Hand-over after the visit to the harbour-works contractor

They survey quay walls, lock sills and water intakes, and divers are too slow and too exposed for it. They need a compact tethered inspection ROV that carries a 3D scanning sonar. The pilot flies it to the spot, lands it on a flat sill and scans all round.

What they ask:
- Size with the scanner level and facing ahead, tether fitting included: at most 1.2 m long, 0.7 m wide and 1.1 m high, for their van and access gates.
- At most 110 kg in air. It hangs from a davit by one sling, and must stand a snatch of twice its weight, 15 degrees off plumb.
- 300 m depth, in sea or fresh water, floating neutral in both.
- Headway into a 1.5 knot current with 10 m of tether lying across the stream.
- Their sonar: 3.9 kg, barrel 102 mm across, 24 V. It must pan a full circle and tilt 45 degrees up and down.
- A steerable zoom camera that looks a quarter turn to either side, up and down.
- 8 kg of tools (weight in air) at the bow of the floor. The tools bring their own floats.
- Their surface unit gives 384 V DC and at most 10 A, through a 14 mm tether with an aramid braid. No live contact may be open to a finger when the tether is unplugged.
- A failed thruster is changed on the quay with hand tools.

We expect to sell 20 a year. It is a premium product: a lost day on site costs them more than a better part. Our shop does subsea machining and fitting. Twenty a year will not pay for steel moulds, and two fitters do all the assembly.

---

**What the current, the davit and the depth ask**

- Current: 1.5 knots is 0.77 m/s. On the full front outline the drag is 0.5 × 1025 × 1.2 × (0.60 × 0.97) × 0.77² = 212 N. Ten metres of tether add 51 N, so I need about 263 N.
- Davit: I take the full 110 kg, which covers the tools, so a snatch at 2 g is 2,158 N.
- Depth: 300 m is 3 MPa on every dry housing.
- Scanner: I take the sonar with its clamp as 5.5 kg, some 130 mm from the tilt axis. In air that is 5.5 × 9.81 × 0.13 = 7 N m.

**Choices that set the layout**

| Question | Chosen | Alternative | Why it loses |
|---|---|---|---|
| Angle of the four level thrusters | 22° | 45° | At 170 N each, the stern pair alone gives 315 N ahead at 22° and 240 N at 45°; 263 N is needed |
| Frame | 20 mm polypropylene plate | 6 mm aluminium plate | In the sea the plastic lifts 2.4 kg/m²; the aluminium weighs 10 kg/m², which more foam must carry |
| Electronics | Two pods | One long pod | Two 236 mm trays and a 62 mm power plug make 534 mm; there are 514 mm between the frames |
| Propeller drive | Magnetic coupling | Lip seal on a 10 mm shaft | The lip would run at 1.5 m/s under 30 bar |
| Scanner | On top | Under the bow | Floor, pods and side frames would hide everything aft |
| Float skin | Formed sheet over foam | Hand-laid glass | Laminating takes hours that two fitters lack |

Two side frames join a floor and a deck. The float stands on the deck. The vehicle lands on the frames' lower edges, and two loop skids guard the bow. A fifth thruster stands upright near the centre of mass. It pushes down best, which holds the vehicle on a sill while it scans.

**Thrust without a shaft through the wall**

The motor gives 0.5 N m at 12,000 rpm. A 4.3:1 planetary stage makes that 2.15 N m at 2,800 rpm, and the propeller takes 2.0. The coupling slips at 2.7 N m, so a fouled propeller spares the gears. Its barrier is a 316 cup with a 1.5 mm wall: 3 × 17 / 1.5 = 34 MPa. The propeller turns on water-lubricated laminate bushes on a fixed pin.

The ducts favour one direction, and the bow pair runs in reverse when going ahead. I therefore count only the stern pair for headway.

**Keeping 3 MPa out**

The pod's flat cap is 18 mm thick and bears on the tube's end at a radius of about 83 mm: 1.24 × 3 × (83/18)² = 79 MPa. The edge of the middle port sees about twice that, 160 MPa, against 240 MPa for the alloy. Each pod cap has two O-rings.

The scanner's drives run in oil. A sprung piston gives or takes 23 ml and keeps the oil 0.1 to 0.35 bar above the sea, so plain shaft seals do. The steerable camera is dry. Its lips take an estimated 0.3 N m of the servo's 1.1.

**Turning the sonar**

Each axis has a 13.6 N m actuator with a 100:1 strain wave gear, against the 7 N m needed. The output shaft runs in two 6004 bearings, and a cross pin takes the torque. The powered motor holds the position; there is no brake. The tilt axis must get a spring-applied one, so that the sonar can't drop on a hand when the power goes; its room, and its grip in the oil, are to be worked out.

**Hanging from one sling**

Four 10 mm legs form a welded pyramid over the upright thruster. At 15° off plumb toward a corner, the worst leg takes 521 + 583 = 1,104 N vertically, or 15 MPa along its length. Bending at the welds brings an estimated 86 MPa, to be proved at 4 kN. The feet bolt through the deck to two aluminium channels. With the deck's help ignored, a channel sees most when the pull is about 21° off the fore-and-aft line and its end bears 963 N: 963 × 157 / 1,150 = 131 MPa at its weakest hole.

**Floating level**

Nine foam blocks, about 37 litres in all, sit high and forward under the scanner. Thirteen steel plates on three studs trim weight, pitch and roll. By estimate, four of them stay on in fresh water.

**What each piece is made of, at 20 a year**

| Pieces | Material | Process | What it asks of the shape |
|---|---|---|---|
| Frames, rails, deck, floor | Polypropylene | Routed | One 20 mm sheet; screws into barrel nuts, or threads cut in the plastic |
| Skids, brackets, lifting frame, ballast | 316 | Bent, laser-cut, welded | Square bends, open welds |
| Fairing | ASA | Vacuum-formed, trimmed | 1° draft, wide radii |
| Float blocks | 250 kg/m³ foam | Routed | Flat layers, 12 mm corners |
| Pods, most housings | Aluminium 6061-T6, anodised | Turned, milled | Round seats; a zinc anode on the unit |
| Barrier cups, shafts | 316 | Turned | Bearing and seal diameters on one axis |
| Propellers, strut rings, lamp caps | PA12 | Powder printing | No mould |
| Ducts | HDPE | Turned | Radial screws |
| Saddles; pod cradles, hangers and straps | Acetal | Milled | Outlines cut from plate or block |

Motors, gearboxes, couplings, actuators, cameras' inner units, connectors, bearings and seals are bought.

**Power and leads**

The power pod turns 384 V into 48 V and fuses each thruster. The control pod makes 24 V for sonar, cameras and actuators. The control board's 24 V converter runs hot, at an estimated 137 °C. A metal block must carry its heat to the tray; the new temperature is to be worked out. No contact pattern serves two voltages. The tether's plug has shrouded female contacts, and the pins sit in the pod. Its braid is anchored between two steel cheeks in the plane of the thrust. The scanner's leads have loops round the pedestal for half a turn each way, reached through a hand hole in the deck.

**Order of assembly and service**

Thrusters, cameras and pods are closed and tested on the bench. The deck takes lifting frame, thrusters, control pod, cameras and two foam blocks. Side frames and the loaded floor follow, then leads, the other foam, fairing, scanner, tether and ballast. A level thruster comes free with four M5 screws, its plug at the power pod and any cable ties and clips on its lead. The upright one hangs on two M6 screws, but its duct overlaps the control pod by 5 mm on the way down, so that pod comes off first. Two straps release a pod.

**Check against the brief**

The model that follows doesn't have the tilt axis's brake, the metal block for the 24 V converter, wider loops for the scanner's leads or the steerable camera's move forward yet; all four hold up its release.

| Target | Verdict |
|---|---|
| 1.2 × 0.7 × 1.1 m | Met: 1,022 × 602 × 968 mm; moving the steerable camera forward adds length, which must stay within 1.2 m |
| 110 kg | Budget 80 kg, but the pieces, leads and oil add up to about 98 kg, or 106 kg with the tools; to be weighed |
| Snatch, 15° off plumb | Holds on paper; to be proof-loaded |
| 300 m | Pod caps hold on paper; all housings to be pressure-tested |
| Neutral in both waters | To be tested |
| 1.5 knots | 315 N standing thrust against 263 N; to be tested, since thrust falls with speed |
| Pan and tilt of the sonar | Met with the sling taken off for the dive: full circle, 55° down, 65° up. How the sling goes back on with the vehicle afloat below a quay is to be worked out before release |
| Steerable camera | Missed in part: it turns 90° each way on two axes, but at the ends the float's skin or a bumper fills part of the picture. The camera must move forward into the 178 mm of length still free; how far, what then shields it from a quay wall, and the effect on trim and on the navigation camera's picture are to be worked out |
| 8 kg of tools | The floor holds, with about 2 MPa in its bow strip. The tools take the place of the bow ballast on its stud; fit and trim to be tested |
| 10 A at 384 V | Not shown yet, even with a limit in the control. Everything at full would take 78.8 A × 48 V / 0.95 (assumed efficiency) = 3.98 kW against 3.84 kW, and the tether loses some on the way. The control therefore holds the five thrusters to 60 A together, which is four at full. With 3.8 A for the rest, the vehicle takes 63.8 × 48 / 0.95 = 3.2 kW. Through 350 m of tether, about 5.6 Ω, that is 9.8 A: 9.8 × (384 - 9.8 × 5.6) = 3.2 kW. That leaves only 2%, and at an efficiency of 0.93 it would be 10.05 A. The converter's real efficiency must be measured and the limit set to suit. A longer tether needs a lower limit |
| No open live contact | Met at the tether's plug; how fast the pod's own pins lose their charge is to be tested. The bus converter is ordered with at most 10 µF at its input and a 47 kΩ bleed resistor across it, which takes 3.1 W. That brings the pins from 384 V to 60 V in 0.47 s × ln(384 / 60) = 0.87 s. The surface unit must be off before the plug's sleeve is turned; its nine turns then take longer than that |
| Thruster change | Fastenings suit hand tools; access to be tried |
| Premium price | Not costed |

**Weak spots**

- It cannot hold station broadside to the full current, so the pilot must head into it.
- The sonar passes the lifting lug by an estimated 5 mm when tilted 55° down. The gap must be measured; if it is short, the control must stop the tilt at the 45° asked.
- The scanner's leads bend to an estimated 35 to 51 mm radius at the ends of travel; they need 45 to 60 mm to last. This stays open: the loops must be widened, and their room in the well worked out.
- The cross housing needs more set-ups than I would like.

design.py (build123d, millimetres) builds the pieces and their assembly, and ends with product, the parts list, where each made piece names the folder of its shop programs. Its other words: bodies: what moves as one, the first standing still; joins: how the copies of a body hold; joints: a tree, each at 0 in the pose drawn; flexible: thin and springy; couples: gears, screws, belts and cables; springs: their two ends; order: each copy with the way it comes from, and how far; show: about six seconds of the product at work; bends: pressed aside as the other moves; carries: the load of its use; yearly: how many are made in a year; spec: the ratings, loads, sizes and flows of such a product; drives: what moves each axis; tools: tool points with their payload; balances: it walks, flies, swims or balances; harnesses: wires and cables with their ends, holds and runs, cut to length. Part 1 of 5:

FILE: design.py
"""X to port, y aft, z up."""

import functools
import math
from collections import defaultdict, namedtuple

from build123d import *


X, Y, Z = Vector(1, 0, 0), Vector(0, 1, 0), Vector(0, 0, 1)
SIDES = {"port": 1, "starboard": -1}


# ---------------------------------------------------------------- Drawing words


def R(radius):
    """Third entry of a corner: rounded."""
    return fillet, radius


def C(size):
    """Third entry of a corner: chamfered."""
    return chamfer, size


def polar(radius, angle):
    return radius * math.cos(math.radians(angle)), radius * math.sin(math.radians(angle))


def both_sides(corners):
    """The corners, followed by their mirror image in x = 0."""
    return [*corners, *((-x, *rest) for x, *rest in corners[::-1])]


PITCH = {3: 0.5, 4: 0.7, 5: 0.8, 6: 1, 8: 1.25}
CLEARANCE = {3: 3.4, 4: 4.5, 5: 5.5, 6: 6.6, 8: 9}
HEAD_D = {3: 5.5, 4: 7, 5: 8.5, 6: 10, 8: 13}
KEY_AF = {3: 2.5, 4: 3, 5: 4, 6: 5, 8: 6}
Drilling = namedtuple("Drilling", "at along d depth tap pitch tap_depth head_d head_depth countersink", defaults=[0] * 6)


def plain(at, along, d, depth, countersink=0):
    return Drilling(Vector(at), Vector(along), d, depth, countersink=countersink)


def passing(at, along, m, depth):
    return plain(at, along, CLEARANCE[m], depth)


def sunk(at, along, m, depth, head_depth, head_d=None):
    return passing(at, along, m, depth)._replace(head_d=head_d or HEAD_D[m] + 1, head_depth=head_depth)


def tapped(at, along, m, length, pitch=None):
    pitch = pitch or PITCH[m]
    return Drilling(Vector(at), Vector(along), round(m - pitch, 1), length + 2.5 * pitch, m, pitch, length)


# ---------------------------------------------------------------- Sizes: frame

PLATE, PLATE_EDGE = 20, 5
SHEET, BEND_R = 4, 5
FRAME_IN = 257
FRAME_OUT = FRAME_IN + PLATE
FLOOR_Z, DECK_Z = 18, 415
FLOOR_TOP, DECK_TOP = FLOOR_Z + PLATE, DECK_Z + PLATE
DECK_BOW, DECK_STERN = -438, 425
HEAD_SINK, WASHER_THICK, WASHER_D, RAIL_WASHER_D = 7, 1.6, 12, 11
FRAME_OUTLINE = [(DECK_BOW, DECK_TOP), (-434, 380, R(60)), (-472, 295, R(90)), (-279, 0, R(50)), (378, 0, R(70)), (412, 90, R(200)), (412, 190, R(300)), (438, 330, R(120)), (DECK_STERN, DECK_TOP)]
FRAME_WINDOWS = [
    [(-383, 400, R(15)), (-402, 305, R(50)), (-234, 46, R(14)), (42, 46, R(30)), (54, 105, R(60)), (-38, 215, R(110)), (-35, 400, R(15))],
    [(8, 400, R(15)), (8, 235, R(90)), (134, 46, R(10)), (340, 46, R(35)), (370, 110, R(100)), (364, 400, R(15))],
]
FLOOR_BOLT_Y = [-210 + 97 * k for k in range(6)]
DECK_BOLT_Y = [-358, -192, -97, -22, 63, 145, 320]
SPARE_HOLES, DECK_DRAINS = [(-274, 60), (76, 60), (-410, 376)], [(-142, -392), (-130, -392)]
BARREL_NUT_D, BARREL_NUT_X = 12, FRAME_IN - 15
RAIL_LENGTH, RAIL_HEIGHT, RAIL_CORNER, RAIL_Y, RAIL_Z = 924, 92, 28, -2, 446
RAIL_SLOTS, RAIL_SLOT_Z, RAIL_SLOT_HEIGHT = [(-279, 116), (-26, 80), (227, 116)], 464, 28
RAIL_SINK, RAIL_SINK_D = 12, 11.5
FAIRING_BOLT_Y, FAIRING_BOLT_Z, RAIL_SPARE_Y = [-400, 380], 449, -439
FENDER_D, FENDER_THICK, FENDER_BOLT_R, FENDER_Y, FENDER_Z = 72, 24, 17, [-427, 396], 330
BUMPER_LENGTH, BUMPER_DEPTH, BUMPER_HEIGHT, BUMPER_BOLT = 153, 18, 30, 45
BUMPER_X = FRAME_OUT - 0.5 - BUMPER_LENGTH / 2
SKID_D, SKID_X, SKID_R, SKID_BEND_Y, SKID_LEG = 16, 197, 51, -392, 275
SKID_BOLTS = [195, 260]  # well behind the floor's edge, where the bar bends most
BALANCE_Y = -50  # the lift thruster and the lifting eye stand over the centre of mass
DECK_NOTCH_Y, DECK_NOTCH_R = -467, 128
DECK_OPENINGS = [(-193, BALANCE_Y, 66, 170), (181, BALANCE_Y, 90, 170), (-168, 140, 116, 110), (168, 140, 116, 110), (0, 180, 130, 200)]  # the second is a hand hole to the scanner's loops
FLOOR_BOW, FLOOR_TAB, FLOOR_TAB_X, FLOOR_STERN = -262, -280, 215, 375
FLOOR_SHELF, FLOOR_SHELF_X = 422, (220, 110)  # one at each quarter, for ballast
FLOOR_OPENING = [(-125, -168), (125, -168), (125, 70), (195, 70), (195, 175), (-125, 175)]
TIE_SPAN, LOOM_D, LOOM_Y, LOOM_CLIP_X = 18, 22, 358, {"stern port": 45, "stern starboard": -15}
DECK_MOUNTS = {"sonar 1": (-60, -171), "sonar 2": (45, -171), "positioner": (-35, -183), "navigation camera": (-90, -194)}
FLOOR_BRIDGES = {
    "port side": (228, 215, Y), "starboard side": (-228, 35, Y), "lamps aft": (-190, 90, -Y), "lamps fore": (-190, -170, -Y), "lift": (-155, 30, Y),
    "port lamp 1": (-105, -206, X), "port lamp 2": (90, -206, X), "altimeter 1": (30, -186, X), "altimeter 2": (-75, -186, X),
}
POST_SIZE, POST_WALL, POST_Y, POST_FOOT_Z = 30, 2, -321, 122
POST_FLANGE, POST_FLANGE_THICK, POST_FLANGE_SHIFT = (76, 64), 5, 12
POST_LENGTH = DECK_Z - POST_FLANGE_THICK - POST_FOOT_Z
POST_BOLTS = [(x, y) for x in (-28, 28) for y in (-3, 34)]

# ---------------------------------------------------------------- Sizes: float

FLOAT_HALF, FLOAT_BOW, FLOAT_STERN = FRAME_OUT, -430, DECK_STERN
FLOAT_DRAFT, FLOAT_EDGE, FLOAT_BLEND, FLOAT_GAP = 1, 14, 10, 0.5
FLOAT_WALL = 4
CROWN_Y, CROWN_Z, CROWN_R, TAIL_Z = -70, 694, 500, 545
BROW_Y, BROW_Z, BOW_Z, SHOULDER_R = -310, 680, 622, 60
HOOD_Y, HOOD_Z, HOOD_RISE = DECK_BOW, 680, 8
HOOD_X, HOOD_TOP_X = (-244, 122), (-179, 100)
WELL_D, WELL_EDGE, WELL_RIM, WELL_HOLE_D = 160, 6, 10, 142
SCANNER_X, SCANNER_Y = 125, -278
LIFT_THRUSTER_Z, LIFT_WAY_D = 572, 170  # the duct passes down through the deck
WELLS = [(SCANNER_X, SCANNER_Y, 605), (0, BALANCE_Y, 630)]
LINER_THICK, LINER_R, LINER_DEPTH, LINER_GAP = 3, 5, 85, 2
RECESS = [(-219, DECK_TOP), (-188, 650), (-28, 650), (-28, DECK_TOP)]
NOTCH = [(8, DECK_TOP), (8, 540), (78, 540), (78, DECK_TOP)]
# The lifting frame is a welded pyramid astride the lift thruster, bolted through the deck to two cross beams. A guard on its legs keeps the sling from the propeller
LEG_D, LEG_SPREAD, LEG_LEAN, LEG_ANGLES, LEG_SLOT = 10, 100, 24, (45, 135, 225, 315), (244, 26)
LUG_THICK, LUG_Z, LUG_LENGTH, LUG_GAP, LUG_END_R = 5, 700, 50, 52, 17
LIFT_BAR_D, LIFT_BAR_LENGTH, LIFT_BAR_AT, WELD_PLAY = 20, 70, 30, 0.2  # the webbing lies flat on it
LIFT_FOOT, LIFT_FOOT_BOLTS = (56, 24), (-20, 20)
LEG_Z = DECK_TOP + LUG_THICK
LEG_LENGTH = (LUG_Z - LEG_Z) / math.cos(math.radians(LEG_LEAN))
GUARD_Z, GUARD_RINGS, GUARD_BAR, GUARD_SPOKES, GUARD_EYE = 626, (69, 55, 41, 27), 3, 8, (13, LEG_D + WELD_PLAY)
BEAM_SIZE, BEAM_WALL, BEAM_LENGTH = 30, 3, 2 * FRAME_IN - 4
BEAM_HOLES = [passing((s * LEG_SPREAD + x, 0, 0), Z, 6, BEAM_WALL) for s in SIDES.values() for x in LIFT_FOOT_BOLTS]
BEAM_ANODE_HOLE = passing((55, BEAM_SIZE / 2, 18), -Y, 4, BEAM_WALL)
AIR_VENT_Y, AIR_VENT_D = -150, 12  # lets the air out from under the crown
FOAM_HALF, FOAM_BOW, FOAM_STERN, FOAM_RECESS_Y, FOAM_BAY_D, FOAM_DUCT_D, FOAM_CORNER = 268, -418, 125, -343, 180, 160, 12
FOAM_LOWER, FOAM_MIDDLE, FOAM_SHOULDER, FOAM_UPPER, FOAM_SHOULDER_HALF, FOAM_UPPER_HALF = 70, 95, 35, 30, 254, 238  # 37 litres, forward under the scanner
FOAM_PORT_BOW = [(FOAM_HALF - 6, FOAM_BOW), (FOAM_HALF, -300)]  # drawn in, to pass the fairing's nuts
FOAM_STARBOARD_BOW = [*((-x, y) for x, y in FOAM_PORT_BOW[::-1]), (-225, FOAM_BOW), (-225, FOAM_RECESS_Y)]
FOAM_LOWER_OUTLINE = [(130, -40), (214, -40), (214, -140), (225, -180), (225, -362), (100, -362), (100, FOAM_BOW), *FOAM_PORT_BOW, (FOAM_HALF, 190), (130, 190)]
FOAM_STRIP_OUTLINE = [*FOAM_STARBOARD_BOW, (-184, FOAM_RECESS_Y), (-184, -200), (-214, -160), (-214, -40), (-130, -40), (-130, 35), (-FOAM_HALF, 35)]
FOAM_MIDDLE_OUTLINE = [
    *FOAM_STARBOARD_BOW, (-170, FOAM_RECESS_Y), (-170, -190), (-184, -160), (-184, -115), (-108, -115), (-108, -150), (-92, -175), (-92, -295), (-84, FOAM_RECESS_Y), (-22, FOAM_RECESS_Y), (-22, -308), (100, -308), (100, FOAM_BOW),
    *FOAM_PORT_BOW, (FOAM_HALF, 90), (225, FOAM_STERN), (-160, FOAM_STERN), (-FOAM_HALF, 75),
]
BOW_FOAM_OUTLINE, BOW_FOAM = [(-180, -310), (-88, -310), (-88, FOAM_RECESS_Y), (-26, FOAM_RECESS_Y), (-26, -310), (0, -310), (0, -202), (-180, -202)], 60  # under the camera's barrel
BOW_FOAM_HOLES = [plain((x, -255, BOW_FOAM), -Z, 10, BOW_FOAM) for x in (-130, -50)]
NOSE_FOAM_OUTLINE, NOSE_FOAM_Z = [(-20, FOAM_BOW), (88, FOAM_BOW), (88, -362), (34, -312), (-20, -312)], NOTCH[1][1] + LINER_THICK - DECK_TOP
NOSE_FOAM = FOAM_LOWER + FOAM_MIDDLE - NOSE_FOAM_Z
FOAM_SHOULDER_OUTLINE = [
    (-FOAM_SHOULDER_HALF, -388), (-225, -388), (-225, FOAM_RECESS_Y), (-150, FOAM_RECESS_Y), (-150, -308), (-100, -308), (-100, FOAM_RECESS_Y), (-20, FOAM_RECESS_Y), (-20, FOAM_BOW), (100, FOAM_BOW), (100, -388),
    (FOAM_SHOULDER_HALF, -388), *both_sides([(FOAM_SHOULDER_HALF, -22), (232, 5)]),
]
CHIN_FOAM_OUTLINE, CHIN_FOAM = [(-85, -272), (82, -272), (82, -214), (134, -214), (150, -168), (-150, -168), (-134, -214)], 100  # under the deck, clear of the bow thrusters' streams
CHIN_FOAM_HOLES = [plain((x, -222, 0), Z, 10, CHIN_FOAM) for x in (-80, 20)]
FOAM_UPPER_OUTLINE = [
    (-FOAM_UPPER_HALF, -308), (-100, -308), (-100, FOAM_RECESS_Y), (-20, FOAM_RECESS_Y), (-20, FOAM_BOW), (88, FOAM_BOW), (88, -235), (FOAM_UPPER_HALF, -235), (FOAM_UPPER_HALF, -22), (210, 5), (-210, 5), (-FOAM_UPPER_HALF, -22),
]
FOAM_CROWN, FOAM_CROWN_OUTLINE = 14, [(-205, -285), (15, -285), (15, -175), (205, -175), (205, -55), (-205, -55)]
FOAM_BOLTS, FOAM_WASHER_D = [(-238, -57), (-226, -306), (238, -57), (226, -386)], 40
FOAM_HOLES = [plain((x, y, FOAM_LOWER), -Z, 10, FOAM_LOWER) for x, y in FOAM_BOLTS]
SLING_WIDTH, SLING_THICK = 50, 3

# ---------------------------------------------------------------- Sizes: seals and ports of all housings

FINE_PITCH, SPIGOT_LENGTH, MOUTH_DEPTH = 1, 17, 21
SEAL_PLAY, GLUE_PLAY = 0.06, 0.04
GROOVE_DEPTH, GROOVE_WIDTH, SEAL_AT = 1.6, 2.8, 3.4  # for a 2 mm cord, squeezed 20 %
SMALL_SEAL, LARGE_SEAL = 52, 68
SMALL_D, LARGE_D = 58, 84
SMALL_BORE, LARGE_BORE = 48, 62
# A tail cap carries wires, so it is pushed in without turning. Its three screws lie in a relief that the O-ring passes freely.
Tail = namedtuple("Tail", "d seal bore")
SMALL_TAIL, LARGE_TAIL = Tail(SMALL_D, 50, 50), Tail(90, 82, 80)
TAIL_THICK, TAIL_SPIGOT, TAIL_FLOOR, TAIL_RELIEF, TAIL_SEAL_AT = 8, 19, 8, 9, 15
TAIL_SCREW_AT, TAIL_SCREW_ANGLES = 5, (60, 180, 300)
ANODE_THICK, SMALL_ANODE_D, ANODE_SEAT_D, ANODE_SEAT_DEPTH = 10, 20, 21, 2
PORT_M, MAIN_PORT_M, PORT_PITCH, PORT_STUB = 12, 20, 1.5, 10
PORT_CORE = PORT_M - PORT_PITCH
ELBOW_RISE, ELBOW_REACH = 15, 28
# A plug mates only with the socket of its own contact pattern, and no pattern serves two voltages. An inlet has the pins, so its live lead ends in shrouded female contacts.
Connector = namedtuple("Connector", "socket plug contacts m across d sleeve end inlet", defaults=(PORT_M, 19, 16, 21, 52, False))
SENSOR, DATA = Connector("Bulkhead socket", "Plug", 4), Connector("Data socket", "Data plug", 6)  # 24 V
LAMP, LINK = Connector("Lamp socket", "Lamp plug", 2), Connector("Link socket", "Link plug", 8)  # 48 V
POWER = Connector("Power socket", "Power plug", 6, 16, 24, 22, 28, 62)
TETHER = Connector("Tether socket", "Tether plug", 5, MAIN_PORT_M, 30, 27, 35, 70, inlet=True)
SOCKET_THREAD, CONTACT_D, CONTACT_DEPTH, ANGLED_RISE = (8, 22), 2, 12, 35
WINDOW_D, WINDOW_THICK, WINDOW_SEAL_AT = 40, 12, 7.5
RING_M, RING_THICK, APERTURE = 46, 7, 34
WINDOW_SEAT = RING_THICK + WINDOW_THICK
SEAT_PRESS, SHAFT_PRESS, SLIDE = 0.01, 0.006, 0.01  # bearing seats K7, journals k5; sliding journals g6, sliding seats G7
BEARINGS = {"608": (8, 22, 7), "6801": (12, 21, 5), "6002": (15, 32, 9), "6004": (20, 42, 12)}
Thread = namedtuple("Thread", "male d pitch start end")


def spigot(seal, z):
    """Corners of a screwed plug with its O-ring groove, rising from the flange face at z."""
    r, m, root = (seal - SEAL_PLAY) / 2, seal / 2 - 1, seal / 2 - GROOVE_DEPTH
    near, far = z + SEAL_AT - GROOVE_WIDTH / 2, z + SEAL_AT + GROOVE_WIDTH / 2
    return [(r, z), (r, near), (root, near), (root, far), (r, far), (r, z + 7), (m - 0.8, z + 7), (m - 0.8, z + 9.5), (m, z + 9.5), (m, z + SPIGOT_LENGTH, C(0.7))]


def spigot_thread(seal, z):
    return Thread(True, seal - 2, FINE_PITCH, z + SPIGOT_LENGTH, z + 9.5)


def mouth(seal, bore, z, way):
    """Corners of the mouth for that plug, from the end face at z inward: lead-in, seal bore, thread, relief."""
    r, m = seal / 2, seal / 2 - 1
    steps = [(r + 0.5, 0), (r, 1.4), (r, 8), (m, 8), (m, 18), (m + 0.2, 18), (m + 0.2, MOUTH_DEPTH), (bore / 2, MOUTH_DEPTH)]
    return [(radius, z + way * depth) for radius, depth in steps]


def mouth_thread(seal, z, way):
    return Thread(False, seal - 2, FINE_PITCH, z + way * 8, z + way * 18)


def window_mouth(bore):
    """Corners from the front face inward: thread for the ring, relief, window bore, ledge."""
    m, r = RING_M / 2, WINDOW_D / 2
    return [(m, 0), (m, RING_THICK), (m + 0.2, RING_THICK), (m + 0.2, RING_THICK + 3), (r, RING_THICK + 3, C(0.8)), (r, WINDOW_SEAT), (bore / 2, WINDOW_SEAT)]


def groove(r, root, z):
    """Corners of an O-ring groove at z in a shaft, rising."""
    return [(r, z - GROOVE_WIDTH / 2), (root, z - GROOVE_WIDTH / 2), (root, z + GROOVE_WIDTH / 2), (r, z + GROOVE_WIDTH / 2)]


def window_section(d, thick, seal_at):
    r = d / 2 - 0.05
    return [(0, 0), (r, 0, C(0.5)), *groove(r, d / 2 - GROOVE_DEPTH, seal_at), (r, thick, C(0.6)), (0, thick)]


def tail_section(tail):
    r, hollow, step = (tail.seal - SEAL_PLAY) / 2, tail.seal / 2 - 7, TAIL_RELIEF - 0.5
    return [
        (PORT_M / 2, -TAIL_THICK), (tail.d / 2, -TAIL_THICK, R(4)), (tail.d / 2, 0), (r + 1, 0), (r + 1, step, C(0.4)), (r, step), *groove(r, tail.seal / 2 - GROOVE_DEPTH, TAIL_SEAL_AT),
        (r, TAIL_SPIGOT, C(0.7)), (hollow, TAIL_SPIGOT, C(0.5)), (hollow, TAIL_FLOOR), (PORT_M / 2, TAIL_FLOOR),
    ]


def tail_mouth(tail, z):
    """Corners from the rear face at z inward: relief, lead-in of 18 degrees, seal bore."""
    r = tail.seal / 2
    step = [(r, z - MOUTH_DEPTH), (tail.bore / 2, z - MOUTH_DEPTH - 1)] if tail.bore < tail.seal else []
    return [(r + 1, z, C(0.3)), (r + 1, z - TAIL_RELIEF), (r, z - TAIL_RELIEF - 3), *step]


def tail_screw_holes(tail, z):
    return [plain((*polar(tail.d / 2, a), z - TAIL_SCREW_AT), polar(-1, a), CLEARANCE[3], 5, countersink=7.2) for a in TAIL_SCREW_ANGLES]


def tail_cap_holes(tail):
    return [tapped((*polar(tail.seal / 2 + 1, a), TAIL_SCREW_AT), polar(-1, a), 3, 6) for a in TAIL_SCREW_ANGLES]


def anode_hole(at, along):
    return tapped(at, along, 4, 7.2)._replace(depth=8.5)


RING_MOUTH_THREAD = Thread(False, RING_M, FINE_PITCH, 0, RING_THICK)
TAIL_PORT_THREAD = Thread(False, PORT_M, PORT_PITCH, -TAIL_THICK, TAIL_FLOOR)
SMALL_TAIL_SECTION, LARGE_TAIL_SECTION = tail_section(SMALL_TAIL), tail_section(LARGE_TAIL)
WINDOW_SECTION = window_section(WINDOW_D, WINDOW_THICK, WINDOW_SEAL_AT)
RING_SECTION = [(APERTURE / 2, 0, C(0.5)), (RING_M / 2, 0, C(0.7)), (RING_M / 2, RING_THICK, C(0.7)), (APERTURE / 2, RING_THICK)]
RING_HOLES = [plain((x, 0, 0), Z, 2.5, 3) for x in (-19.8, 19.8)]  # for a pin spanner

# ---------------------------------------------------------------- Sizes: thruster (z from the duct's mouth toward the tail)

THRUSTER_X, THRUSTER_Y, THRUSTER_Z, THRUSTER_TOE = 132, 420, 329, 22
DUCT_LENGTH, DUCT_THROAT, DUCT_MOUTH_D, DUCT_INLET_D = 95, 120, 128, 150
DUCT_SECTION = [
    (DUCT_THROAT / 2, 0, R(1)), (DUCT_MOUTH_D / 2, 0, R(1.5)), (DUCT_INLET_D / 2, DUCT_LENGTH - 17, R(40)), (DUCT_INLET_D / 2, DUCT_LENGTH, R(3)),
    (DUCT_THROAT / 2, DUCT_LENGTH, R(11)),
]
STRUT_Z, STRUT_ANGLES, STRUT_CHORD, STRUT_THICK, STRUT_HEAD_R = 71, (45, 135, 225, 315), 22, 8, 74.8
SPIDER_D, SPIDER_END = 65, 86
PROP_D, PROP_PITCH, PROP_BLADES, PROP_Z, PROP_EDGE = 117, 105, 3, 32, 1.2
PROP_SECTIONS = [(17, 26, 5.5), (30, 36, 4.5), (45, 48, 3.5), (60, 58, 2.6)]  # radius, chord, thickness
HUB_D, HUB_NOSE, HUB_END = 50, -11.9, 48
# Inside the thruster, from here on
PIN_D, PIN_PLAY, PIN_TIP, END_PLAY = 10, 0.2, -15, 0.2  # a bush closes 0.06 when pressed in and swells 0.04, which leaves 0.1 wet
BUSH_D, BUSH_LENGTH, BUSH_FLANGE_D, BUSH_FLANGE, BUSH_PRESS = 14, 10, 30, 2.5, 0.06  # full thrust presses a flange with 0.3 MPa
WATER_GROOVE, WATER_WAY_D, WATER_WAYS, THRUST_DISC = (2, 1), 2.5, [(s * 4.5, 0) for s in (1, -1)], 2.5  # grooves across the flange, and two along the bore
HUB_BORE, HUB_FLOOR, BOND_PLAY = 18, 4.9, 0.2
CUP_D, CUP_BORE, CUP_Z, CUP_FLOOR, CUP_FLANGE_Z = 34, 31, 8, 12, 50
MAGNET_Z, MAGNET_LENGTH, OUTER_MAGNET, INNER_MAGNET_D = 14, 28, (35, 44), 30
STEADY_Z, STEADY_BORE, STEADY_PLAY = MAGNET_Z + MAGNET_LENGTH, 38, 0.25  # a bush behind the magnets keeps them off the cup's wall
TUBE_Z, TUBE_END = 56, 266
GEAR_D, GEAR_Z, GEAR_END, GEAR_SHAFT_D, GEAR_RATIO = 42, TUBE_Z + SPIGOT_LENGTH, 113, 10, 4.3
PINION_Z, PINION_END, PINION_D, PINION_BORE = 102, 112, 13, 6
CARRIER_D, CARRIER_Z = 29, 96
WALL_END, WALL_HOLE = 124, 18
GEAR_PEG_HOLES = [plain((0, y, GEAR_END), Z, 3, WALL_END - GEAR_END) for y in (-17.5, 17.5)]  # two pegs take the gearbox's torque
STATOR_D, STATOR_BORE, STATOR_Z, STATOR_END = 46, 25, 127, 187
ROTOR_D, ROTOR_BORE = 24, 12
WAVE_SPRING, WAVE_FITTED, WAVE_THICK, BEARING_FLOAT = (16, 21.6), 1.5, 0.25, 0.5  # 30 N on the front bearing, whose outer ring slides
FRONT_SHOULDER, REAR_SHOULDER = GEAR_END + WAVE_FITTED + BEARINGS["608"][2], 194
SHIELD_Z, SHIELD_END, SHIELD_BOLT_R, SHIELD_WAY_R = 191, 205, 15, 16
LOCK_M, LOCK_BORE, LOCK_THICK, LOCK_THREAD = 49, 39, 5, (212, 204)
DRIVER_D, DRIVER_THICK = 38, 12
MOTOR_LEADS = 150  # threaded through the shield and soldered to the driver outside the tube, then coiled behind the driver
SADDLE_AT, SADDLE_THICK, WAIST_D = 190, 50, 56  # the waist's shoulders take the thrust
WAIST = [(d / 2, SADDLE_AT + side * (SADDLE_THICK / 2 + 0.1)) for d, side in ((SMALL_D, -1), (WAIST_D, -1), (WAIST_D, 1), (SMALL_D, 1))]
TUBE_ANODE_HOLE = anode_hole((ANODE_SEAT_DEPTH - SMALL_D / 2, 0, (GEAR_END + WALL_END) / 2), X)
SLEEVE_R, SLEEVE_Z, SLEEVE_END = (HUB_BORE - BOND_PLAY) / 2, PIN_TIP + END_PLAY + BUSH_FLANGE, CUP_Z - END_PLAY - BUSH_FLANGE
SLEEVE_KEYS = [(SLEEVE_R - depth, z + side * 1.5) for z in (-8, 1) for depth, side in ((0, -1), (0.5, -1), (0.5, 1), (0, 1))]  # two grooves key the epoxy
SLEEVE_SECTION = [(BUSH_D / 2, SLEEVE_Z, C(0.4)), (SLEEVE_R, SLEEVE_Z, C(0.3)), *SLEEVE_KEYS, (SLEEVE_R, SLEEVE_END), (BUSH_D / 2, SLEEVE_END, C(0.4))]
BUSH_SECTION = [
    (PIN_D / 2, 0, C(0.5)), (BUSH_FLANGE_D / 2, 0), (BUSH_FLANGE_D / 2, BUSH_FLANGE), ((BUSH_D + BUSH_PRESS) / 2, BUSH_FLANGE), ((BUSH_D + BUSH_PRESS) / 2, BUSH_LENGTH, C(0.4)), (PIN_D / 2, BUSH_LENGTH),
]
STEADY_SECTION = [(STEADY_BORE / 2, STEADY_Z), (OUTER_MAGNET[1] / 2, STEADY_Z), (OUTER_MAGNET[1] / 2, HUB_END, C(0.3)), (STEADY_BORE / 2, HUB_END, C(0.5))]
DISC_SECTION = [(CLEARANCE[5] / 2, 0), (BUSH_FLANGE_D / 2, 0), (BUSH_FLANGE_D / 2, THRUST_DISC, C(1)), (CLEARANCE[5] / 2, THRUST_DISC)]
STEADY_R = (STEADY_BORE - STEADY_PLAY) / 2
BARRIER_SECTION = [
    (0, PIN_TIP), ((PIN_D - PIN_PLAY) / 2, PIN_TIP, C(0.4)), ((PIN_D - PIN_PLAY) / 2, CUP_Z), (CUP_D / 2, CUP_Z, C(1)), (CUP_D / 2, STEADY_Z + 1), (STEADY_R, STEADY_Z + 1, C(0.4)), (STEADY_R, CUP_FLANGE_Z),
    (SPIDER_D / 2, CUP_FLANGE_Z, C(2)), (SPIDER_D / 2, TUBE_Z), *spigot(SMALL_SEAL, TUBE_Z), (CUP_BORE / 2, GEAR_Z, C(0.5)), (CUP_BORE / 2, CUP_FLOOR), (0, CUP_FLOOR),
]
BARRIER_HOLES = [tapped((0, 0, PIN_TIP), Z, 5, 13)]
MOTOR_SEAT_R = (BEARINGS["608"][1] + 2 * SLIDE) / 2
LOCK_SEAT = [(SMALL_TAIL.bore / 2, LOCK_THREAD[0]), *((LOCK_M / 2, z) for z in LOCK_THREAD), *((LOCK_M / 2 + 0.2, LOCK_THREAD[1] - z) for z in (0, 3)), (SMALL_BORE / 2, LOCK_THREAD[1] - 3)]
MOTOR_TUBE_SECTION = [
    (SMALL_D / 2, TUBE_Z, C(0.4)), (SMALL_D / 2, SPIDER_END), (SPIDER_D / 2 - 1, SPIDER_END), (SPIDER_D / 2 - 1, SPIDER_END + 3), (SMALL_D / 2, SPIDER_END + 10), *WAIST, (SMALL_D / 2, TUBE_END, C(0.4)),
    *tail_mouth(SMALL_TAIL, TUBE_END), *LOCK_SEAT, (SMALL_BORE / 2, SHIELD_Z), (STATOR_D / 2, SHIELD_Z, C(0.3)), (STATOR_D / 2, STATOR_Z), (STATOR_D / 2 - 3, STATOR_Z), (STATOR_D / 2 - 3, WALL_END),
    (WALL_HOLE / 2, WALL_END), *((r, FRONT_SHOULDER + BEARING_FLOAT) for r in (WALL_HOLE / 2, MOTOR_SEAT_R)), (MOTOR_SEAT_R, GEAR_END, C(0.4)), (GEAR_D / 2, GEAR_END), *mouth(SMALL_SEAL, GEAR_D, TUBE_Z, 1)[::-1],
]
JOURNAL_R, ROTOR_SEAT_R, PINION_SEAT_R = (BEARINGS["608"][0] + SHAFT_PRESS) / 2, (ROTOR_BORE - GLUE_PLAY) / 2, (PINION_BORE - GLUE_PLAY) / 2
ROTOR_SHAFT_END = REAR_SHOULDER + BEARINGS["608"][2]
ROTOR_SHAFT_SECTION = [
    (0, PINION_Z), (PINION_SEAT_R, PINION_Z, C(0.4)), (PINION_SEAT_R, PINION_END + 0.5), (JOURNAL_R, PINION_END + 0.5, C(0.4)), (JOURNAL_R, FRONT_SHOULDER), (ROTOR_SEAT_R, FRONT_SHOULDER, C(0.4)),
    (ROTOR_SEAT_R, REAR_SHOULDER, C(0.4)), (JOURNAL_R, REAR_SHOULDER), (JOURNAL_R, ROTOR_SHAFT_END, C(0.4)), (0, ROTOR_SHAFT_END),
]
FLAT_DEPTH = 0.8
SHIELD_R = (SMALL_BORE - 2 * SLIDE) / 2
SHIELD_SECTION = [(MOTOR_SEAT_R, SHIELD_Z, C(1)), (SHIELD_R, SHIELD_Z, C(0.3)), (SHIELD_R, SHIELD_END, C(0.3)), (WALL_HOLE / 2, SHIELD_END), (WALL_HOLE / 2, ROTOR_SHAFT_END), (MOTOR_SEAT_R, ROTOR_SHAFT_END)]
SHIELD_HOLES = [*(tapped((x, 0, SHIELD_END), -Z, 3, 8) for x in (-SHIELD_BOLT_R, SHIELD_BOLT_R)), plain((0, SHIELD_WAY_R, SHIELD_END), -Z, 7, SHIELD_END - SHIELD_Z)]
LOCK_SECTION = [(LOCK_BORE / 2, 0, C(0.3)), (LOCK_M / 2, 0, C(0.7)), (LOCK_M / 2, LOCK_THICK, C(0.7)), (LOCK_BORE / 2, LOCK_THICK, C(0.3))]
LOCK_HOLES = [plain((x, 0, LOCK_THICK), -Z, 2, 2.5) for x in (-21.7, 21.7)]  # for a pin spanner
DUCT_HOLES = [plain((*polar(STRUT_HEAD_R, a), STRUT_Z), polar(-1, a), 4.5, 16, countersink=11) for a in STRUT_ANGLES]
STRUT_HOLES = [plain((*polar(DUCT_THROAT / 2, a), STRUT_Z), polar(-1, a), 3.2, 14) for a in STRUT_ANGLES]  # for 4 mm thread-forming screws

# ---------------------------------------------------------------- Sizes: pods (z from the tube's starboard end to port, y up)

POD_D, POD_LENGTH, CRADLE_HEIGHT, HANGER_HEIGHT = 170, 280, 92, 160
POWER_POD_AT, CRADLE_X = Vector(-80, 265, FLOOR_TOP + CRADLE_HEIGHT), (-58, 64)
CONTROL_POD_AT, HANGER_X = Vector(-POD_LENGTH / 2, 105, DECK_Z - HANGER_HEIGHT), (-90, 90)  # aft of the lift thruster's jet
POD_FLANGE, POD_DOME = 8, 22
# Inside the pods and at their starboard ends
POD_BORE, POD_SPIGOT, POD_RECESS, POD_RECESS_Z = 158, 30, 144, 10
POD_SEALS_AT, POD_GROOVE_DEPTH, POD_GROOVE_WIDTH = (18, 24.5), 2.4, 3.8  # for a 3 mm cord, squeezed 20 %
POD_RELIEF_D, POD_RELIEF, POD_LEAD_IN = 161, 10, 4.5  # the O-rings pass the screw holes unsqueezed
POD_SCREW_Z, POD_SCREW_ANGLES = 6, (45, 135, 225, 315)
POD_PORT_R = 58
POWER_PORTS = {  # by their angles, from low aft over the top to low forward
    "link": -49, "bow port thruster": -18, "stern port thruster": 16, "stern starboard thruster": 50, "lift thruster": 84, "bow starboard thruster": 118,
    "upper lamp": 149, "lower lamp": 176, "starboard lamp": 203, "port lamp": 230,
}
CONTROL_PORTS = {"link": -45, "sonar": 90, "positioner": 117, "navigation camera": 144, "main camera": 171, "low camera": 198, "altimeter": 225}
POWER_VENTS, CONTROL_VENTS = [polar(32, 190)], [polar(POD_PORT_R, a) for a in (-18, 9, 36, 63)]
ANODE_Y, ANODE_D = -58, 34
TRAY_Y, TRAY_LENGTH, TRAY_WIDTH, TRAY_NECK, TRAY_LEG = -54, 236, 96, 56, 34
EARTH_AT, EARTH_WASHER = 26, 0.8
TRAY_BOLTS = [(-16, 25), (16, 25)]
MODULE_SIZE, MODULE_AT, MODULE_BASE = (64, 90, 16), 62, 4
MODULE_BOLTS = [(x, y) for x in (-26, 26) for y in (-40, 40)]
CONVERTER_SEAT_D, CONVERTER_Z = 124, -4  # the converter is screwed, with heat paste, to the cap that the sea cools
CAP_EARTH_HOLE = tapped((0, 46, CONVERTER_Z), -Z, 4, 7)
BRAKE_SIZE, BRAKE_BASE, BRAKE_BOLTS, BRAKE_OHMS = (30, 90, 12), 4, (-40, 40), 3.9  # takes 720 W for as long as the thrusters brake
CONVERTER_HOLES = [tapped((y, x, CONVERTER_Z), -Z, 4, 9.2) for x, y in MODULE_BOLTS]
RUNNER_AT, RUNNER_THICK, RUNNER_GAP, RUNNER_BOLTS, RUNNER_DRAIN_D = 200, 12, 0.3, (-22, 22), 16
RUNNER_HOLES = [tapped((x, TRAY_Y, 0), -Y, 4, 10) for x in RUNNER_BOLTS]
PROBE_AT, PROBE_REACH = 99, POD_BORE / 2 + TRAY_Y - 1  # the leak probe's tips stand 1 mm over the bottom of the bore
BOARD_SIZE, BOARD_THICK, BOARD_AT, STANDOFF = (130, 96), 1.6, 169, 12
BOARD_BOLTS = [(x, y) for x in (-60, 0, 60) for y in (-42, 42)]


def pod_cap_section(crown, floor):
    r, step, root = POD_BORE / 2 - 0.05, POD_RELIEF_D / 2 - 0.05, POD_BORE / 2 - POD_GROOVE_DEPTH
    grooves = [(radius, z + side * POD_GROOVE_WIDTH / 2) for z in POD_SEALS_AT for radius, side in ((r, -1), (root, -1), (root, 1), (r, 1))]
    return [
        *crown, (POD_D / 2, 0), (step, 0), (step, POD_RELIEF, C(0.5)), (r, POD_RELIEF), *grooves, (r, POD_SPIGOT, C(1)), (POD_RECESS / 2, POD_SPIGOT, C(0.5)), (POD_RECESS / 2, POD_RECESS_Z, R(3)), *floor,
    ]


def connector_of(port):
    kinds = {"thruster": POWER, "lamp": LAMP, "link": LINK, "sonar": DATA, "main camera": DATA}
    return next((kind for load, kind in kinds.items() if port.endswith(load)), SENSOR)


def port_holes(ports, vents):
    spots = [((0, 0), MAIN_PORT_M), *((polar(POD_PORT_R, a), connector_of(port).m) for port, a in ports.items()), *((at, PORT_M) for at in vents)]
    return [tapped((*at, -POD_FLANGE), Z, m, POD_FLANGE + POD_RECESS_Z + 3, PORT_PITCH) for at, m in spots]


FLAT_CAP_SECTION = pod_cap_section([(0, -POD_FLANGE), (POD_D / 2, -POD_FLANGE, C(1))], [(0, POD_RECESS_Z)])
DOME_CAP_SECTION = pod_cap_section([(0, -POD_DOME), (38, -POD_DOME, R(320)), (POD_D / 2, -14, R(8))], [(CONVERTER_SEAT_D / 2, POD_RECESS_Z, C(0.5)), (CONVERTER_SEAT_D / 2, CONVERTER_Z, R(3)), (0, CONVERTER_Z)])
POD_MOUTH = [(POD_RELIEF_D / 2 + 0.5, 0), (POD_RELIEF_D / 2, 1), (POD_RELIEF_D / 2, POD_RELIEF), (POD_BORE / 2, POD_RELIEF + POD_LEAD_IN)]
POD_TUBE_SECTION = [(POD_D / 2, 0), (POD_D / 2, POD_LENGTH), *((r, POD_LENGTH - z) for r, z in POD_MOUTH), *POD_MOUTH[::-1]]
POD_TUBE_HOLES = [plain((*polar(POD_D / 2, a), z), polar(-1, a), 4.5, 7, countersink=9.4) for z in (POD_SCREW_Z, POD_LENGTH - POD_SCREW_Z) for a in POD_SCREW_ANGLES]
POD_CAP_HOLES = [tapped((*polar(POD_RELIEF_D / 2, a), POD_SCREW_Z), polar(-1, a), 4, 9) for a in POD_SCREW_ANGLES]
TRAY_CAP_HOLES = [tapped((y, TRAY_Y + z, POD_RECESS_Z), -Z, 5, 10) for y, z in TRAY_BOLTS]
POD_ANODE_HOLE = tapped((0, ANODE_Y, -POD_FLANGE), Z, 5, 8)
POWER_CAP_HOLES = [*port_holes(POWER_PORTS, POWER_VENTS), POD_ANODE_HOLE, *POD_CAP_HOLES, *TRAY_CAP_HOLES]
CONTROL_CAP_HOLES = [*port_holes(CONTROL_PORTS, CONTROL_VENTS), POD_ANODE_HOLE, *POD_CAP_HOLES, *TRAY_CAP_HOLES]

# ---------------------------------------------------------------- Circuits, and their headers on the two boards

TETHER_VOLTS, BUS_VOLTS, SENSOR_VOLTS = 384, 48, 24
ETHERNET = ["ETH_TXP", "ETH_TXN", "ETH_RXP", "ETH_RXN"]
CIRCUITS = {  # the nets from pin 1 on, and the supply's amps
    "thruster": (["+48V", "+48V", "DRIVE_A", "GND", "GND", "DRIVE_B"], 15),
    "lamp": (["+48V", "LAMP_RETURN"], 0.42),
    "link": (["+48V", "GND", "DRIVE_A", "DRIVE_B", "DSL_P", "DSL_N", "DIM", "LEAK"], 2.1),
    "telemetry": (["DSL_P", "DSL_N"], 0),
    "sonar": (["+24V", "GND", *ETHERNET], 1.05),
    "positioner": (["+24V", "GND", "AUX_A", "AUX_B"], 1.5),
    "altimeter": (["+24V", "GND", "AUX_A", "AUX_B"], 0.1),
    "main camera": (["+24V", "GND", "AUX_A", "AUX_B", "VIDEO1_P", "VIDEO1_N"], 0.6),
    "zoom": (["+24V", "GND", "AUX_A", "AUX_B", "VIDEO1_P", "VIDEO1_N"], 0.2),
    "servos": (["+24V", "GND", "AUX_A", "AUX_B"], 0.4),
    "navigation camera": (["+24V", "GND", "VIDEO2_P", "VIDEO2_N"], 0.1),
    "low camera": (["+24V", "GND", "VIDEO3_P", "VIDEO3_N"], 0.1),
    "depth sensor": (["+3V3", "GND", "SCL", "SDA"], 0.01),
    "leak probe": (["LEAK", "GND"], 0),
    "brake": (["+48V", "BRAKE_RETURN"], 1),  # on average; 14 A for a tenth of a second
    "multiplexer": (["+24V", "GND", "HOST_A", "HOST_B", "DSL_P", "DSL_N", *ETHERNET, *(f"VIDEO{k}_{pole}" for k in (1, 2, 3) for pole in "PN")], 0.35),
}
SEA_STUBS = {"thruster": "DRIVE_", "positioner": "AUX_", "altimeter": "AUX_", "main camera": "AUX_"}  # each leaves its bus through fusible resistors, so a flooded lead stops no other
BUS_PADS_AT, BUS_PITCH, BUS_HOLE_D = (-53, 0), 14, 5.5
POWER_HEADERS = {
    "bow port thruster": ("J2", "thruster", (-42, 24)),
    "stern port thruster": ("J3", "thruster", (6, 22)),
    "stern starboard thruster": ("J4", "thruster", (26, 22)),
    "lift thruster": ("J5", "thruster", (46, 22)),
    "bow starboard thruster": ("J6", "thruster", (42, -6)),
    "link": ("J7", "link", (-18, 26)),
    "port lamp": ("J8", "lamp", (-38, -30)),
    "starboard lamp": ("J9", "lamp", (-14, -30)),
    "lower lamp": ("J10", "lamp", (10, -30)),
    "upper lamp": ("J11", "lamp", (34, -30)),
    "telemetry": ("J12", "telemetry", (-28, -14)),
    "leak probe": ("J13", "leak probe", (-55, -26)),
    "brake": ("J14", "brake", (-58, 26)),
}
CONTROL_HEADERS = {
    name: (f"J{k}", name, at) for k, (name, at) in enumerate({
        "link": (-44, 30), "multiplexer": (-46, 8), "depth sensor": (-52, -10), "sonar": (2, 2), "positioner": (8, -16), "navigation camera": (26, -31), "main camera": (-14, -16),
        "low camera": (-24, -32), "altimeter": (-44, -32), "leak probe": (-57, -23),
    }.items(), 1)
}

# ---------------------------------------------------------------- Sizes: lamps and fixed cameras (z from the front face aft)

LAMP_HEAD_D, LAMP_HEAD, LAMP_D, LAMP_LENGTH, LAMP_CLAMP_AT = 54, 40, 46, 122, 70
LAMP_FLOOR, LAMP_WAY_D, LAMP_PORT_AT, LAMP_FLAT = 32, 14, 106, 19
LED_D, LED_THICK, LED_BOLT_R = 32, 3, 12
LAMP_STAND, SIDE_LAMP_Y, SIDE_LAMP_Z, POST_LAMP_Z = 36, -361, 208, (226, 152)
LAMP_CAP_D, LAMP_CAP_LENGTH, LAMP_CAP_FLOOR, LAMP_CAP_FLUTES, LAMP_FLUTE_D, LAMP_FLUTE_DEPTH = 70, 36, 5, 8, 44, 2.5
CAP_PLAY, CAP_GRIP_AT, CAP_GRIP_DEPTH = 0.5, 22, 1.4  # an O-ring keeps the cap on
CAP_VENT = plain((LAMP_CAP_D / 2, 0, 3), -X, 2.5, 10)  # lets the air out as the cap goes on
CAP_GROOVE = [(LAMP_HEAD_D / 2 - depth, CAP_GRIP_AT + side * GROOVE_WIDTH / 2) for depth, side in ((0, -1), (CAP_GRIP_DEPTH, -1), (CAP_GRIP_DEPTH, 1), (0, 1))]
LAMP_SECTION = [
    (LAMP_HEAD_D / 2, 0, C(0.8)), *CAP_GROOVE, (LAMP_HEAD_D / 2, LAMP_HEAD), (LAMP_D / 2, LAMP_HEAD + 8), (LAMP_D / 2, LAMP_LENGTH, C(1.5)), (0, LAMP_LENGTH),
    (0, LAMP_PORT_AT + 9), (LAMP_WAY_D / 2, LAMP_PORT_AT + 9), (LAMP_WAY_D / 2, LAMP_FLOOR), (APERTURE / 2, LAMP_FLOOR), *window_mouth(APERTURE)[::-1],
]
LAMP_PORT = tapped((LAMP_FLAT, 0, LAMP_PORT_AT), -X, PORT_M, 13, PORT_PITCH)
LED_HOLES = [tapped((0, y, LAMP_FLOOR), Z, 3, 7) for y in (-LED_BOLT_R, LED_BOLT_R)]
LAMP_ANODE_HOLE = anode_hole((-11, 0, LAMP_LENGTH), -Z)
CAMERA_MODULE_D, CAMERA_MODULE_LENGTH, CAMERA_WALL_END = 30, 45, 28
NAV_X, NAV_Y, NAV_Z, NAV_LENGTH, NAV_CLAMP_Y = 43, -462, 470, 176, -326
NAV_SEAM_AT, NAV_SEAM = 22, (1.5, 0.5)
NAV_HOLES = [plain((*polar(SMALL_D / 2, -35), 12), polar(-1, -35), 4, 2), *tail_screw_holes(SMALL_TAIL, NAV_LENGTH)]  # the first takes a hook spanner
NAV_SECTION = [
    (SMALL_D / 2, 0, C(1)), *((SMALL_D / 2 - deep * NAV_SEAM[1], NAV_SEAM_AT + far * NAV_SEAM[0]) for deep, far in ((0, 0), (1, 0), (1, 1), (0, 1))), (SMALL_D / 2, NAV_LENGTH, C(0.4)),
    *tail_mouth(SMALL_TAIL, NAV_LENGTH), (SMALL_TAIL.bore / 2, CAMERA_WALL_END), (CAMERA_MODULE_D / 2, CAMERA_WALL_END), *window_mouth(CAMERA_MODULE_D)[::-1],
]
LOW_X, LOW_Y, LOW_Z, LOW_D, LOW_LENGTH = 73, -378, 140, LARGE_TAIL.d, 135
BEZEL_THICK, BEZEL_BOLTS = 8, [polar(34, 22.5 + 45 * k) for k in range(8)]

LOW_SECTION = [
    (LOW_D / 2, 0, C(0.4)), (LOW_D / 2, LOW_LENGTH, C(0.4)), *tail_mouth(LARGE_TAIL, LOW_LENGTH), (LARGE_TAIL.bore / 2, CAMERA_WALL_END - RING_THICK), (CAMERA_MODULE_D / 2, CAMERA_WALL_END - RING_THICK),
    (CAMERA_MODULE_D / 2, WINDOW_THICK), (WINDOW_D / 2, WINDOW_THICK), (WINDOW_D / 2, 0, C(0.8)),
]
LOW_HOLES = [tapped((x, y, 0), Z, 4, 11) for x, y in BEZEL_BOLTS]
LOW_ANODE_HOLE = anode_hole((0, 28, -TAIL_THICK), Z)  # in its tail cap
BEZEL_SECTION = [(APERTURE / 2, -BEZEL_THICK, C(4)), (LOW_D / 2, -BEZEL_THICK, R(3)), (LOW_D / 2, 0), (APERTURE / 2, 0)]
BEZEL_HOLES = [sunk((x, y, -BEZEL_THICK), Z, 4, BEZEL_THICK, 4.5) for x, y in BEZEL_BOLTS]
ALTIMETER_X, ALTIMETER_Y, ALTIMETER_D, ALTIMETER_HEIGHT, ALTIMETER_PORT_Z = 198, 0, 104, 85, 50
ALTIMETER_BOLTS, ALTIMETER_SIGHT = [polar(38, 30 + 120 * k) for k in range(3)], 44

# ---------------------------------------------------------------- Sizes: pan and tilt camera (origin in the middle of its head)

CAMERA_X, CAMERA_Y, CAMERA_Z, CAMERA_CLAMP_Y = -126, -446, 554, -328
HEAD_OD, HEAD_HALF, HEAD_END = 90, 37, 6
LENS_Z, LENS_D, LENS_FLAT, PORT_GLASS_D, PORT_GLASS_THICK = 8, 24, 41, 32, 8
RETAINER, RETAINER_THICK, RETAINER_APERTURE, RETAINER_BOLTS = (37, 46), 3, 26, [(x, y) for x in (-13, 13) for y in (-17, 17)]  # keeps the window in
CHEEK_D, CHEEK_THICK, CHEEK_TAIL, CHEEK_WIDTH, DOME_HEIGHT = 96, 12, 50, 56, 20
DOME_BOLTS, DOME_SEAT = [polar(38, 45 + 90 * k) for k in range(4)], 3
FORK_D, FORK_THICK = 116, 14
# Inside the camera
HEAD_BORE, ZOOM_SIZE, ZOOM_FRONT, ZOOM_BACK = 60, 30, 25, 16
THRUST_WASHER, THRUST_GAP = (15.2, 30, 1), 1.3  # at 30 bar each cheek comes in by 0.09, of 0.3 that are free
CHEEK_Z = HEAD_HALF + THRUST_GAP
TRUNNION_D = BEARINGS["6801"][0]
TRUNNION_R, TRUNNION_SEAT_D = (TRUNNION_D + SHAFT_PRESS) / 2, BEARINGS["6801"][1] - SEAT_PRESS
TRUNNION_BORE, TRUNNION_PASS, TRUNNION_SEAL = 7, 16, (15, 24, 5)
TRUNNION_BEARING_AT = TRUNNION_SEAL[2] + 2
TRACK_R, TRACK_BORE_R, TRACK_LENGTH = TRUNNION_SEAL[0] / 2, TRUNNION_D / 2 + 0.025, 8  # a polished stainless sleeve under each lip, with a lead-in
TRACK_SECTION = [(TRACK_BORE_R, 0), (TRACK_R, 0), (TRACK_R, TRACK_LENGTH - 1.8), (TRACK_R - 0.5, TRACK_LENGTH), (TRACK_BORE_R, TRACK_LENGTH)]
SERVO_D, SERVO_THICK, SERVO_HUB_D, SERVO_BOLT_R = 36, 12, 15, 14.5
DOME_ROOM_D, DOME_ROOM, DOME_SEAL_D = 52, 13, 58
WAY_D, WAY_Z, WAY_Y = 6, 4.5, 22
WAY_SEAL_D, WAY_GROOVE = 8.9, (2.2, 1.2)  # for a 1.5 mm cord, squeezed 20 %, with a wall inside it against the sea's pressure
# The sea presses each cheek inward with 530 N; a heel round the head, four screws and two dowels keep its joint shut.
HEEL, HEEL_BORE = 16, HEAD_OD + 2
CHEEK_BOLTS, HEEL_BOLTS, CHEEK_DOWELS = ([(s * x, z) for s in (1, -1)] for x, z in ((12, 7), (23, -10), (22, 4)))
BOSS_D, BOSS_END, BOSS_BORE, BOSS_LEDGE, BOSS_PRESS, POCKET_D, POCKET_Z = 35, 28, 22, 12, 0.03, 16, 3
BOSS_SEAL_AT = (BOSS_LEDGE + BOSS_END) / 2
BARREL_AT, BARREL_LENGTH, BARREL_WALL, BARREL_PASS = BOSS_END + 1, 140, 73, 24
ROLL_SEAL, ROLL_WASHER, ROLL_SPAN = (20, 37, 7), 3, 40
ROLL_D, ROLL_SEAT_D, ROLL_WIDTH = BEARINGS["6002"]
ROLL_BEARING_AT = ROLL_SEAL[2] + ROLL_WASHER
ROLL_SHOULDER = ROLL_BEARING_AT + ROLL_SPAN + ROLL_WIDTH
SPACER_BORE, SPACER_R, SPACER_LENGTH = 27, ROLL_SEAT_D / 2 - 0.05, ROLL_SPAN - ROLL_WIDTH
SPACER_SECTION = [(SPACER_BORE / 2, 0), (SPACER_R, 0), (SPACER_R, SPACER_LENGTH, C(0.3)), (SPACER_BORE / 2, SPACER_LENGTH, C(0.3))]
CIRCLIP_AT, CIRCLIP_ROOT = BARREL_AT + BARREL_WALL + SERVO_THICK, 11.5  # DIN 471, 12 mm
HEAD_MOUTH = HEAD_END - HEAD_HALF
# The head's own trunnion is driven, by a flat that faces the same way as the lens. The screwed lid's is a hollow idler, and slides in its bearing.
LID_TIP, IDLER_R = -CHEEK_Z - CHEEK_THICK, (TRUNNION_D - SLIDE) / 2
HEAD_TIP = SERVO_THICK - 1 - LID_TIP
HEAD_SECTION = [
    (HEAD_OD / 2, HEAD_MOUTH, C(0.4)), (HEAD_OD / 2, HEAD_HALF, R(5)), (TRUNNION_R, HEAD_HALF), (TRUNNION_R, HEAD_TIP, C(0.6)), (0, HEAD_TIP),
    (0, HEAD_HALF - HEAD_END), (HEAD_BORE / 2, HEAD_HALF - HEAD_END), *mouth(LARGE_SEAL, HEAD_BORE, HEAD_MOUTH, 1)[::-1],
]
LID_SECTION = [
    (TRUNNION_BORE / 2, LID_TIP), (IDLER_R, LID_TIP, C(0.6)), (IDLER_R, -HEAD_HALF), (HEAD_OD / 2, -HEAD_HALF, R(2)), (HEAD_OD / 2, HEAD_MOUTH), *spigot(LARGE_SEAL, HEAD_MOUTH),
    (LARGE_SEAL / 2 - 6, HEAD_MOUTH + SPIGOT_LENGTH, C(0.5)), (LARGE_SEAL / 2 - 6, HEAD_MOUTH), (TRUNNION_BORE / 2, HEAD_MOUTH),
]
PORT_GLASS_SECTION = window_section(PORT_GLASS_D, PORT_GLASS_THICK, PORT_GLASS_THICK / 2)
HEAD_HOLES = [tapped((x, -LENS_FLAT, LENS_Z + z), Y, 3, 6) for x, z in RETAINER_BOLTS]
RETAINER_HOLES = [plain((x, y, RETAINER_THICK), -Z, CLEARANCE[3], RETAINER_THICK, countersink=6.8) for x, y in RETAINER_BOLTS]
CHEEK_FACE_HOLES = [
    *(tapped((x, y, CHEEK_THICK), -Z, 3, 7) for x, y in [*DOME_BOLTS, (-SERVO_BOLT_R, 0), (SERVO_BOLT_R, 0)]), plain((0, WAY_Y, CHEEK_THICK), -Z, WAY_D, CHEEK_THICK - WAY_Z + 0.5),
]
CHEEK_END_HOLES = [
    *(tapped((x, CHEEK_TAIL, z), -Y, 4, length) for bolts, length in ((CHEEK_BOLTS, 10), (HEEL_BOLTS, 13)) for x, z in bolts), *(plain((x, CHEEK_TAIL, z), -Y, 3.1, 6) for x, z in CHEEK_DOWELS),
    plain((0, CHEEK_TAIL, WAY_Z), -Y, WAY_D - 0.5, CHEEK_TAIL - WAY_Y),
]
DOME_SECTION = [(DOME_ROOM_D / 2, 0), (CHEEK_D / 2, 0), (CHEEK_D / 2, 6, R(4)), (21, DOME_HEIGHT, R(72)), (0, DOME_HEIGHT), (0, DOME_ROOM), (DOME_ROOM_D / 2, DOME_ROOM, R(2))]
DOME_HOLES = [sunk((x, y, DOME_HEIGHT), -Z, 3, DOME_HEIGHT, DOME_HEIGHT - DOME_SEAT) for x, y in DOME_BOLTS]
FORK_END = CIRCLIP_AT + 3.5
FORK_SECTION = [
    (0, 0), (FORK_D / 2, 0, C(0.5)), (FORK_D / 2, FORK_THICK, C(1.5)), (BOSS_D / 2, FORK_THICK, R(2)), (BOSS_D / 2, BOSS_END, C(0.5)), (BOSS_BORE / 2 + 0.6, BOSS_END), (BOSS_BORE / 2, BOSS_END - 1.8),
    (BOSS_BORE / 2, BOSS_LEDGE), (POCKET_D / 2, BOSS_LEDGE), (POCKET_D / 2, POCKET_Z), (0, POCKET_Z),
]
# All that lies behind the seal's track is thinner than the lip, and passes it without touching.
ROLL_ROOT_R, ROLL_JOURNAL_R, ROLL_COLLAR = (BOSS_BORE + BOSS_PRESS) / 2, (ROLL_D - SLIDE) / 2, BARREL_AT + ROLL_BEARING_AT
ROLL_SECTION = [
    (TRUNNION_BORE / 2, BOSS_LEDGE), (ROLL_ROOT_R, BOSS_LEDGE, C(0.5)), *groove(ROLL_ROOT_R, BOSS_BORE / 2 - GROOVE_DEPTH, BOSS_SEAL_AT), (ROLL_ROOT_R, BOSS_END), (ROLL_SEAL[0] / 2, BOSS_END, R(0.8)),
    (ROLL_SEAL[0] / 2, ROLL_COLLAR - 2.8), (ROLL_SEAL[0] / 2 - 1.1, ROLL_COLLAR), (ROLL_JOURNAL_R, ROLL_COLLAR, R(0.3)), (ROLL_JOURNAL_R, BARREL_AT + ROLL_SHOULDER + 2), (TRUNNION_R, BARREL_AT + ROLL_SHOULDER + 7),
    (TRUNNION_R, CIRCLIP_AT), (CIRCLIP_ROOT / 2, CIRCLIP_AT), (CIRCLIP_ROOT / 2, CIRCLIP_AT + 1.1), (TRUNNION_R, CIRCLIP_AT + 1.1), (TRUNNION_R, FORK_END, C(0.6)), (TRUNNION_BORE / 2, FORK_END),
]
FORK_WAY_R = CHEEK_Z + WAY_Z
FORK_FACE_HOLES = [plain((0, s * FORK_WAY_R, 0), Z, WAY_D - 0.5, FORK_THICK / 2) for s in (1, -1)]
FORK_BOLT_HOLES = [sunk((x, s * (CHEEK_Z + z), FORK_THICK), -Z, 4, FORK_THICK, 6) for x, z in CHEEK_BOLTS + HEEL_BOLTS for s in (1, -1)]
FORK_DOWEL_HOLES = [plain((x, s * (CHEEK_Z + z), 0), Z, 3, FORK_THICK) for x, z in CHEEK_DOWELS for s in (1, -1)]
FORK_CROSS_HOLES = [tapped((0, s * FORK_D / 2, FORK_THICK / 2), -s * Y, 8, 10.5)._replace(depth=(FORK_D - POCKET_D) / 2 + 2) for s in (1, -1)]
BARREL_SEAT_R = (ROLL_SEAT_D - SEAT_PRESS) / 2
BARREL_SECTION = [
    (ROLL_SEAL[1] / 2, 0, C(0.5)), (SMALL_D / 2, 0, C(1)), (SMALL_D / 2, BARREL_LENGTH, C(0.4)), *tail_mouth(SMALL_TAIL, BARREL_LENGTH), (SMALL_TAIL.bore / 2, BARREL_WALL), (BARREL_PASS / 2, BARREL_WALL),
    (BARREL_PASS / 2, ROLL_SHOULDER), (BARREL_SEAT_R, ROLL_SHOULDER), (BARREL_SEAT_R, ROLL_BEARING_AT, C(0.4)), (ROLL_SEAL[1] / 2, ROLL_BEARING_AT),
]
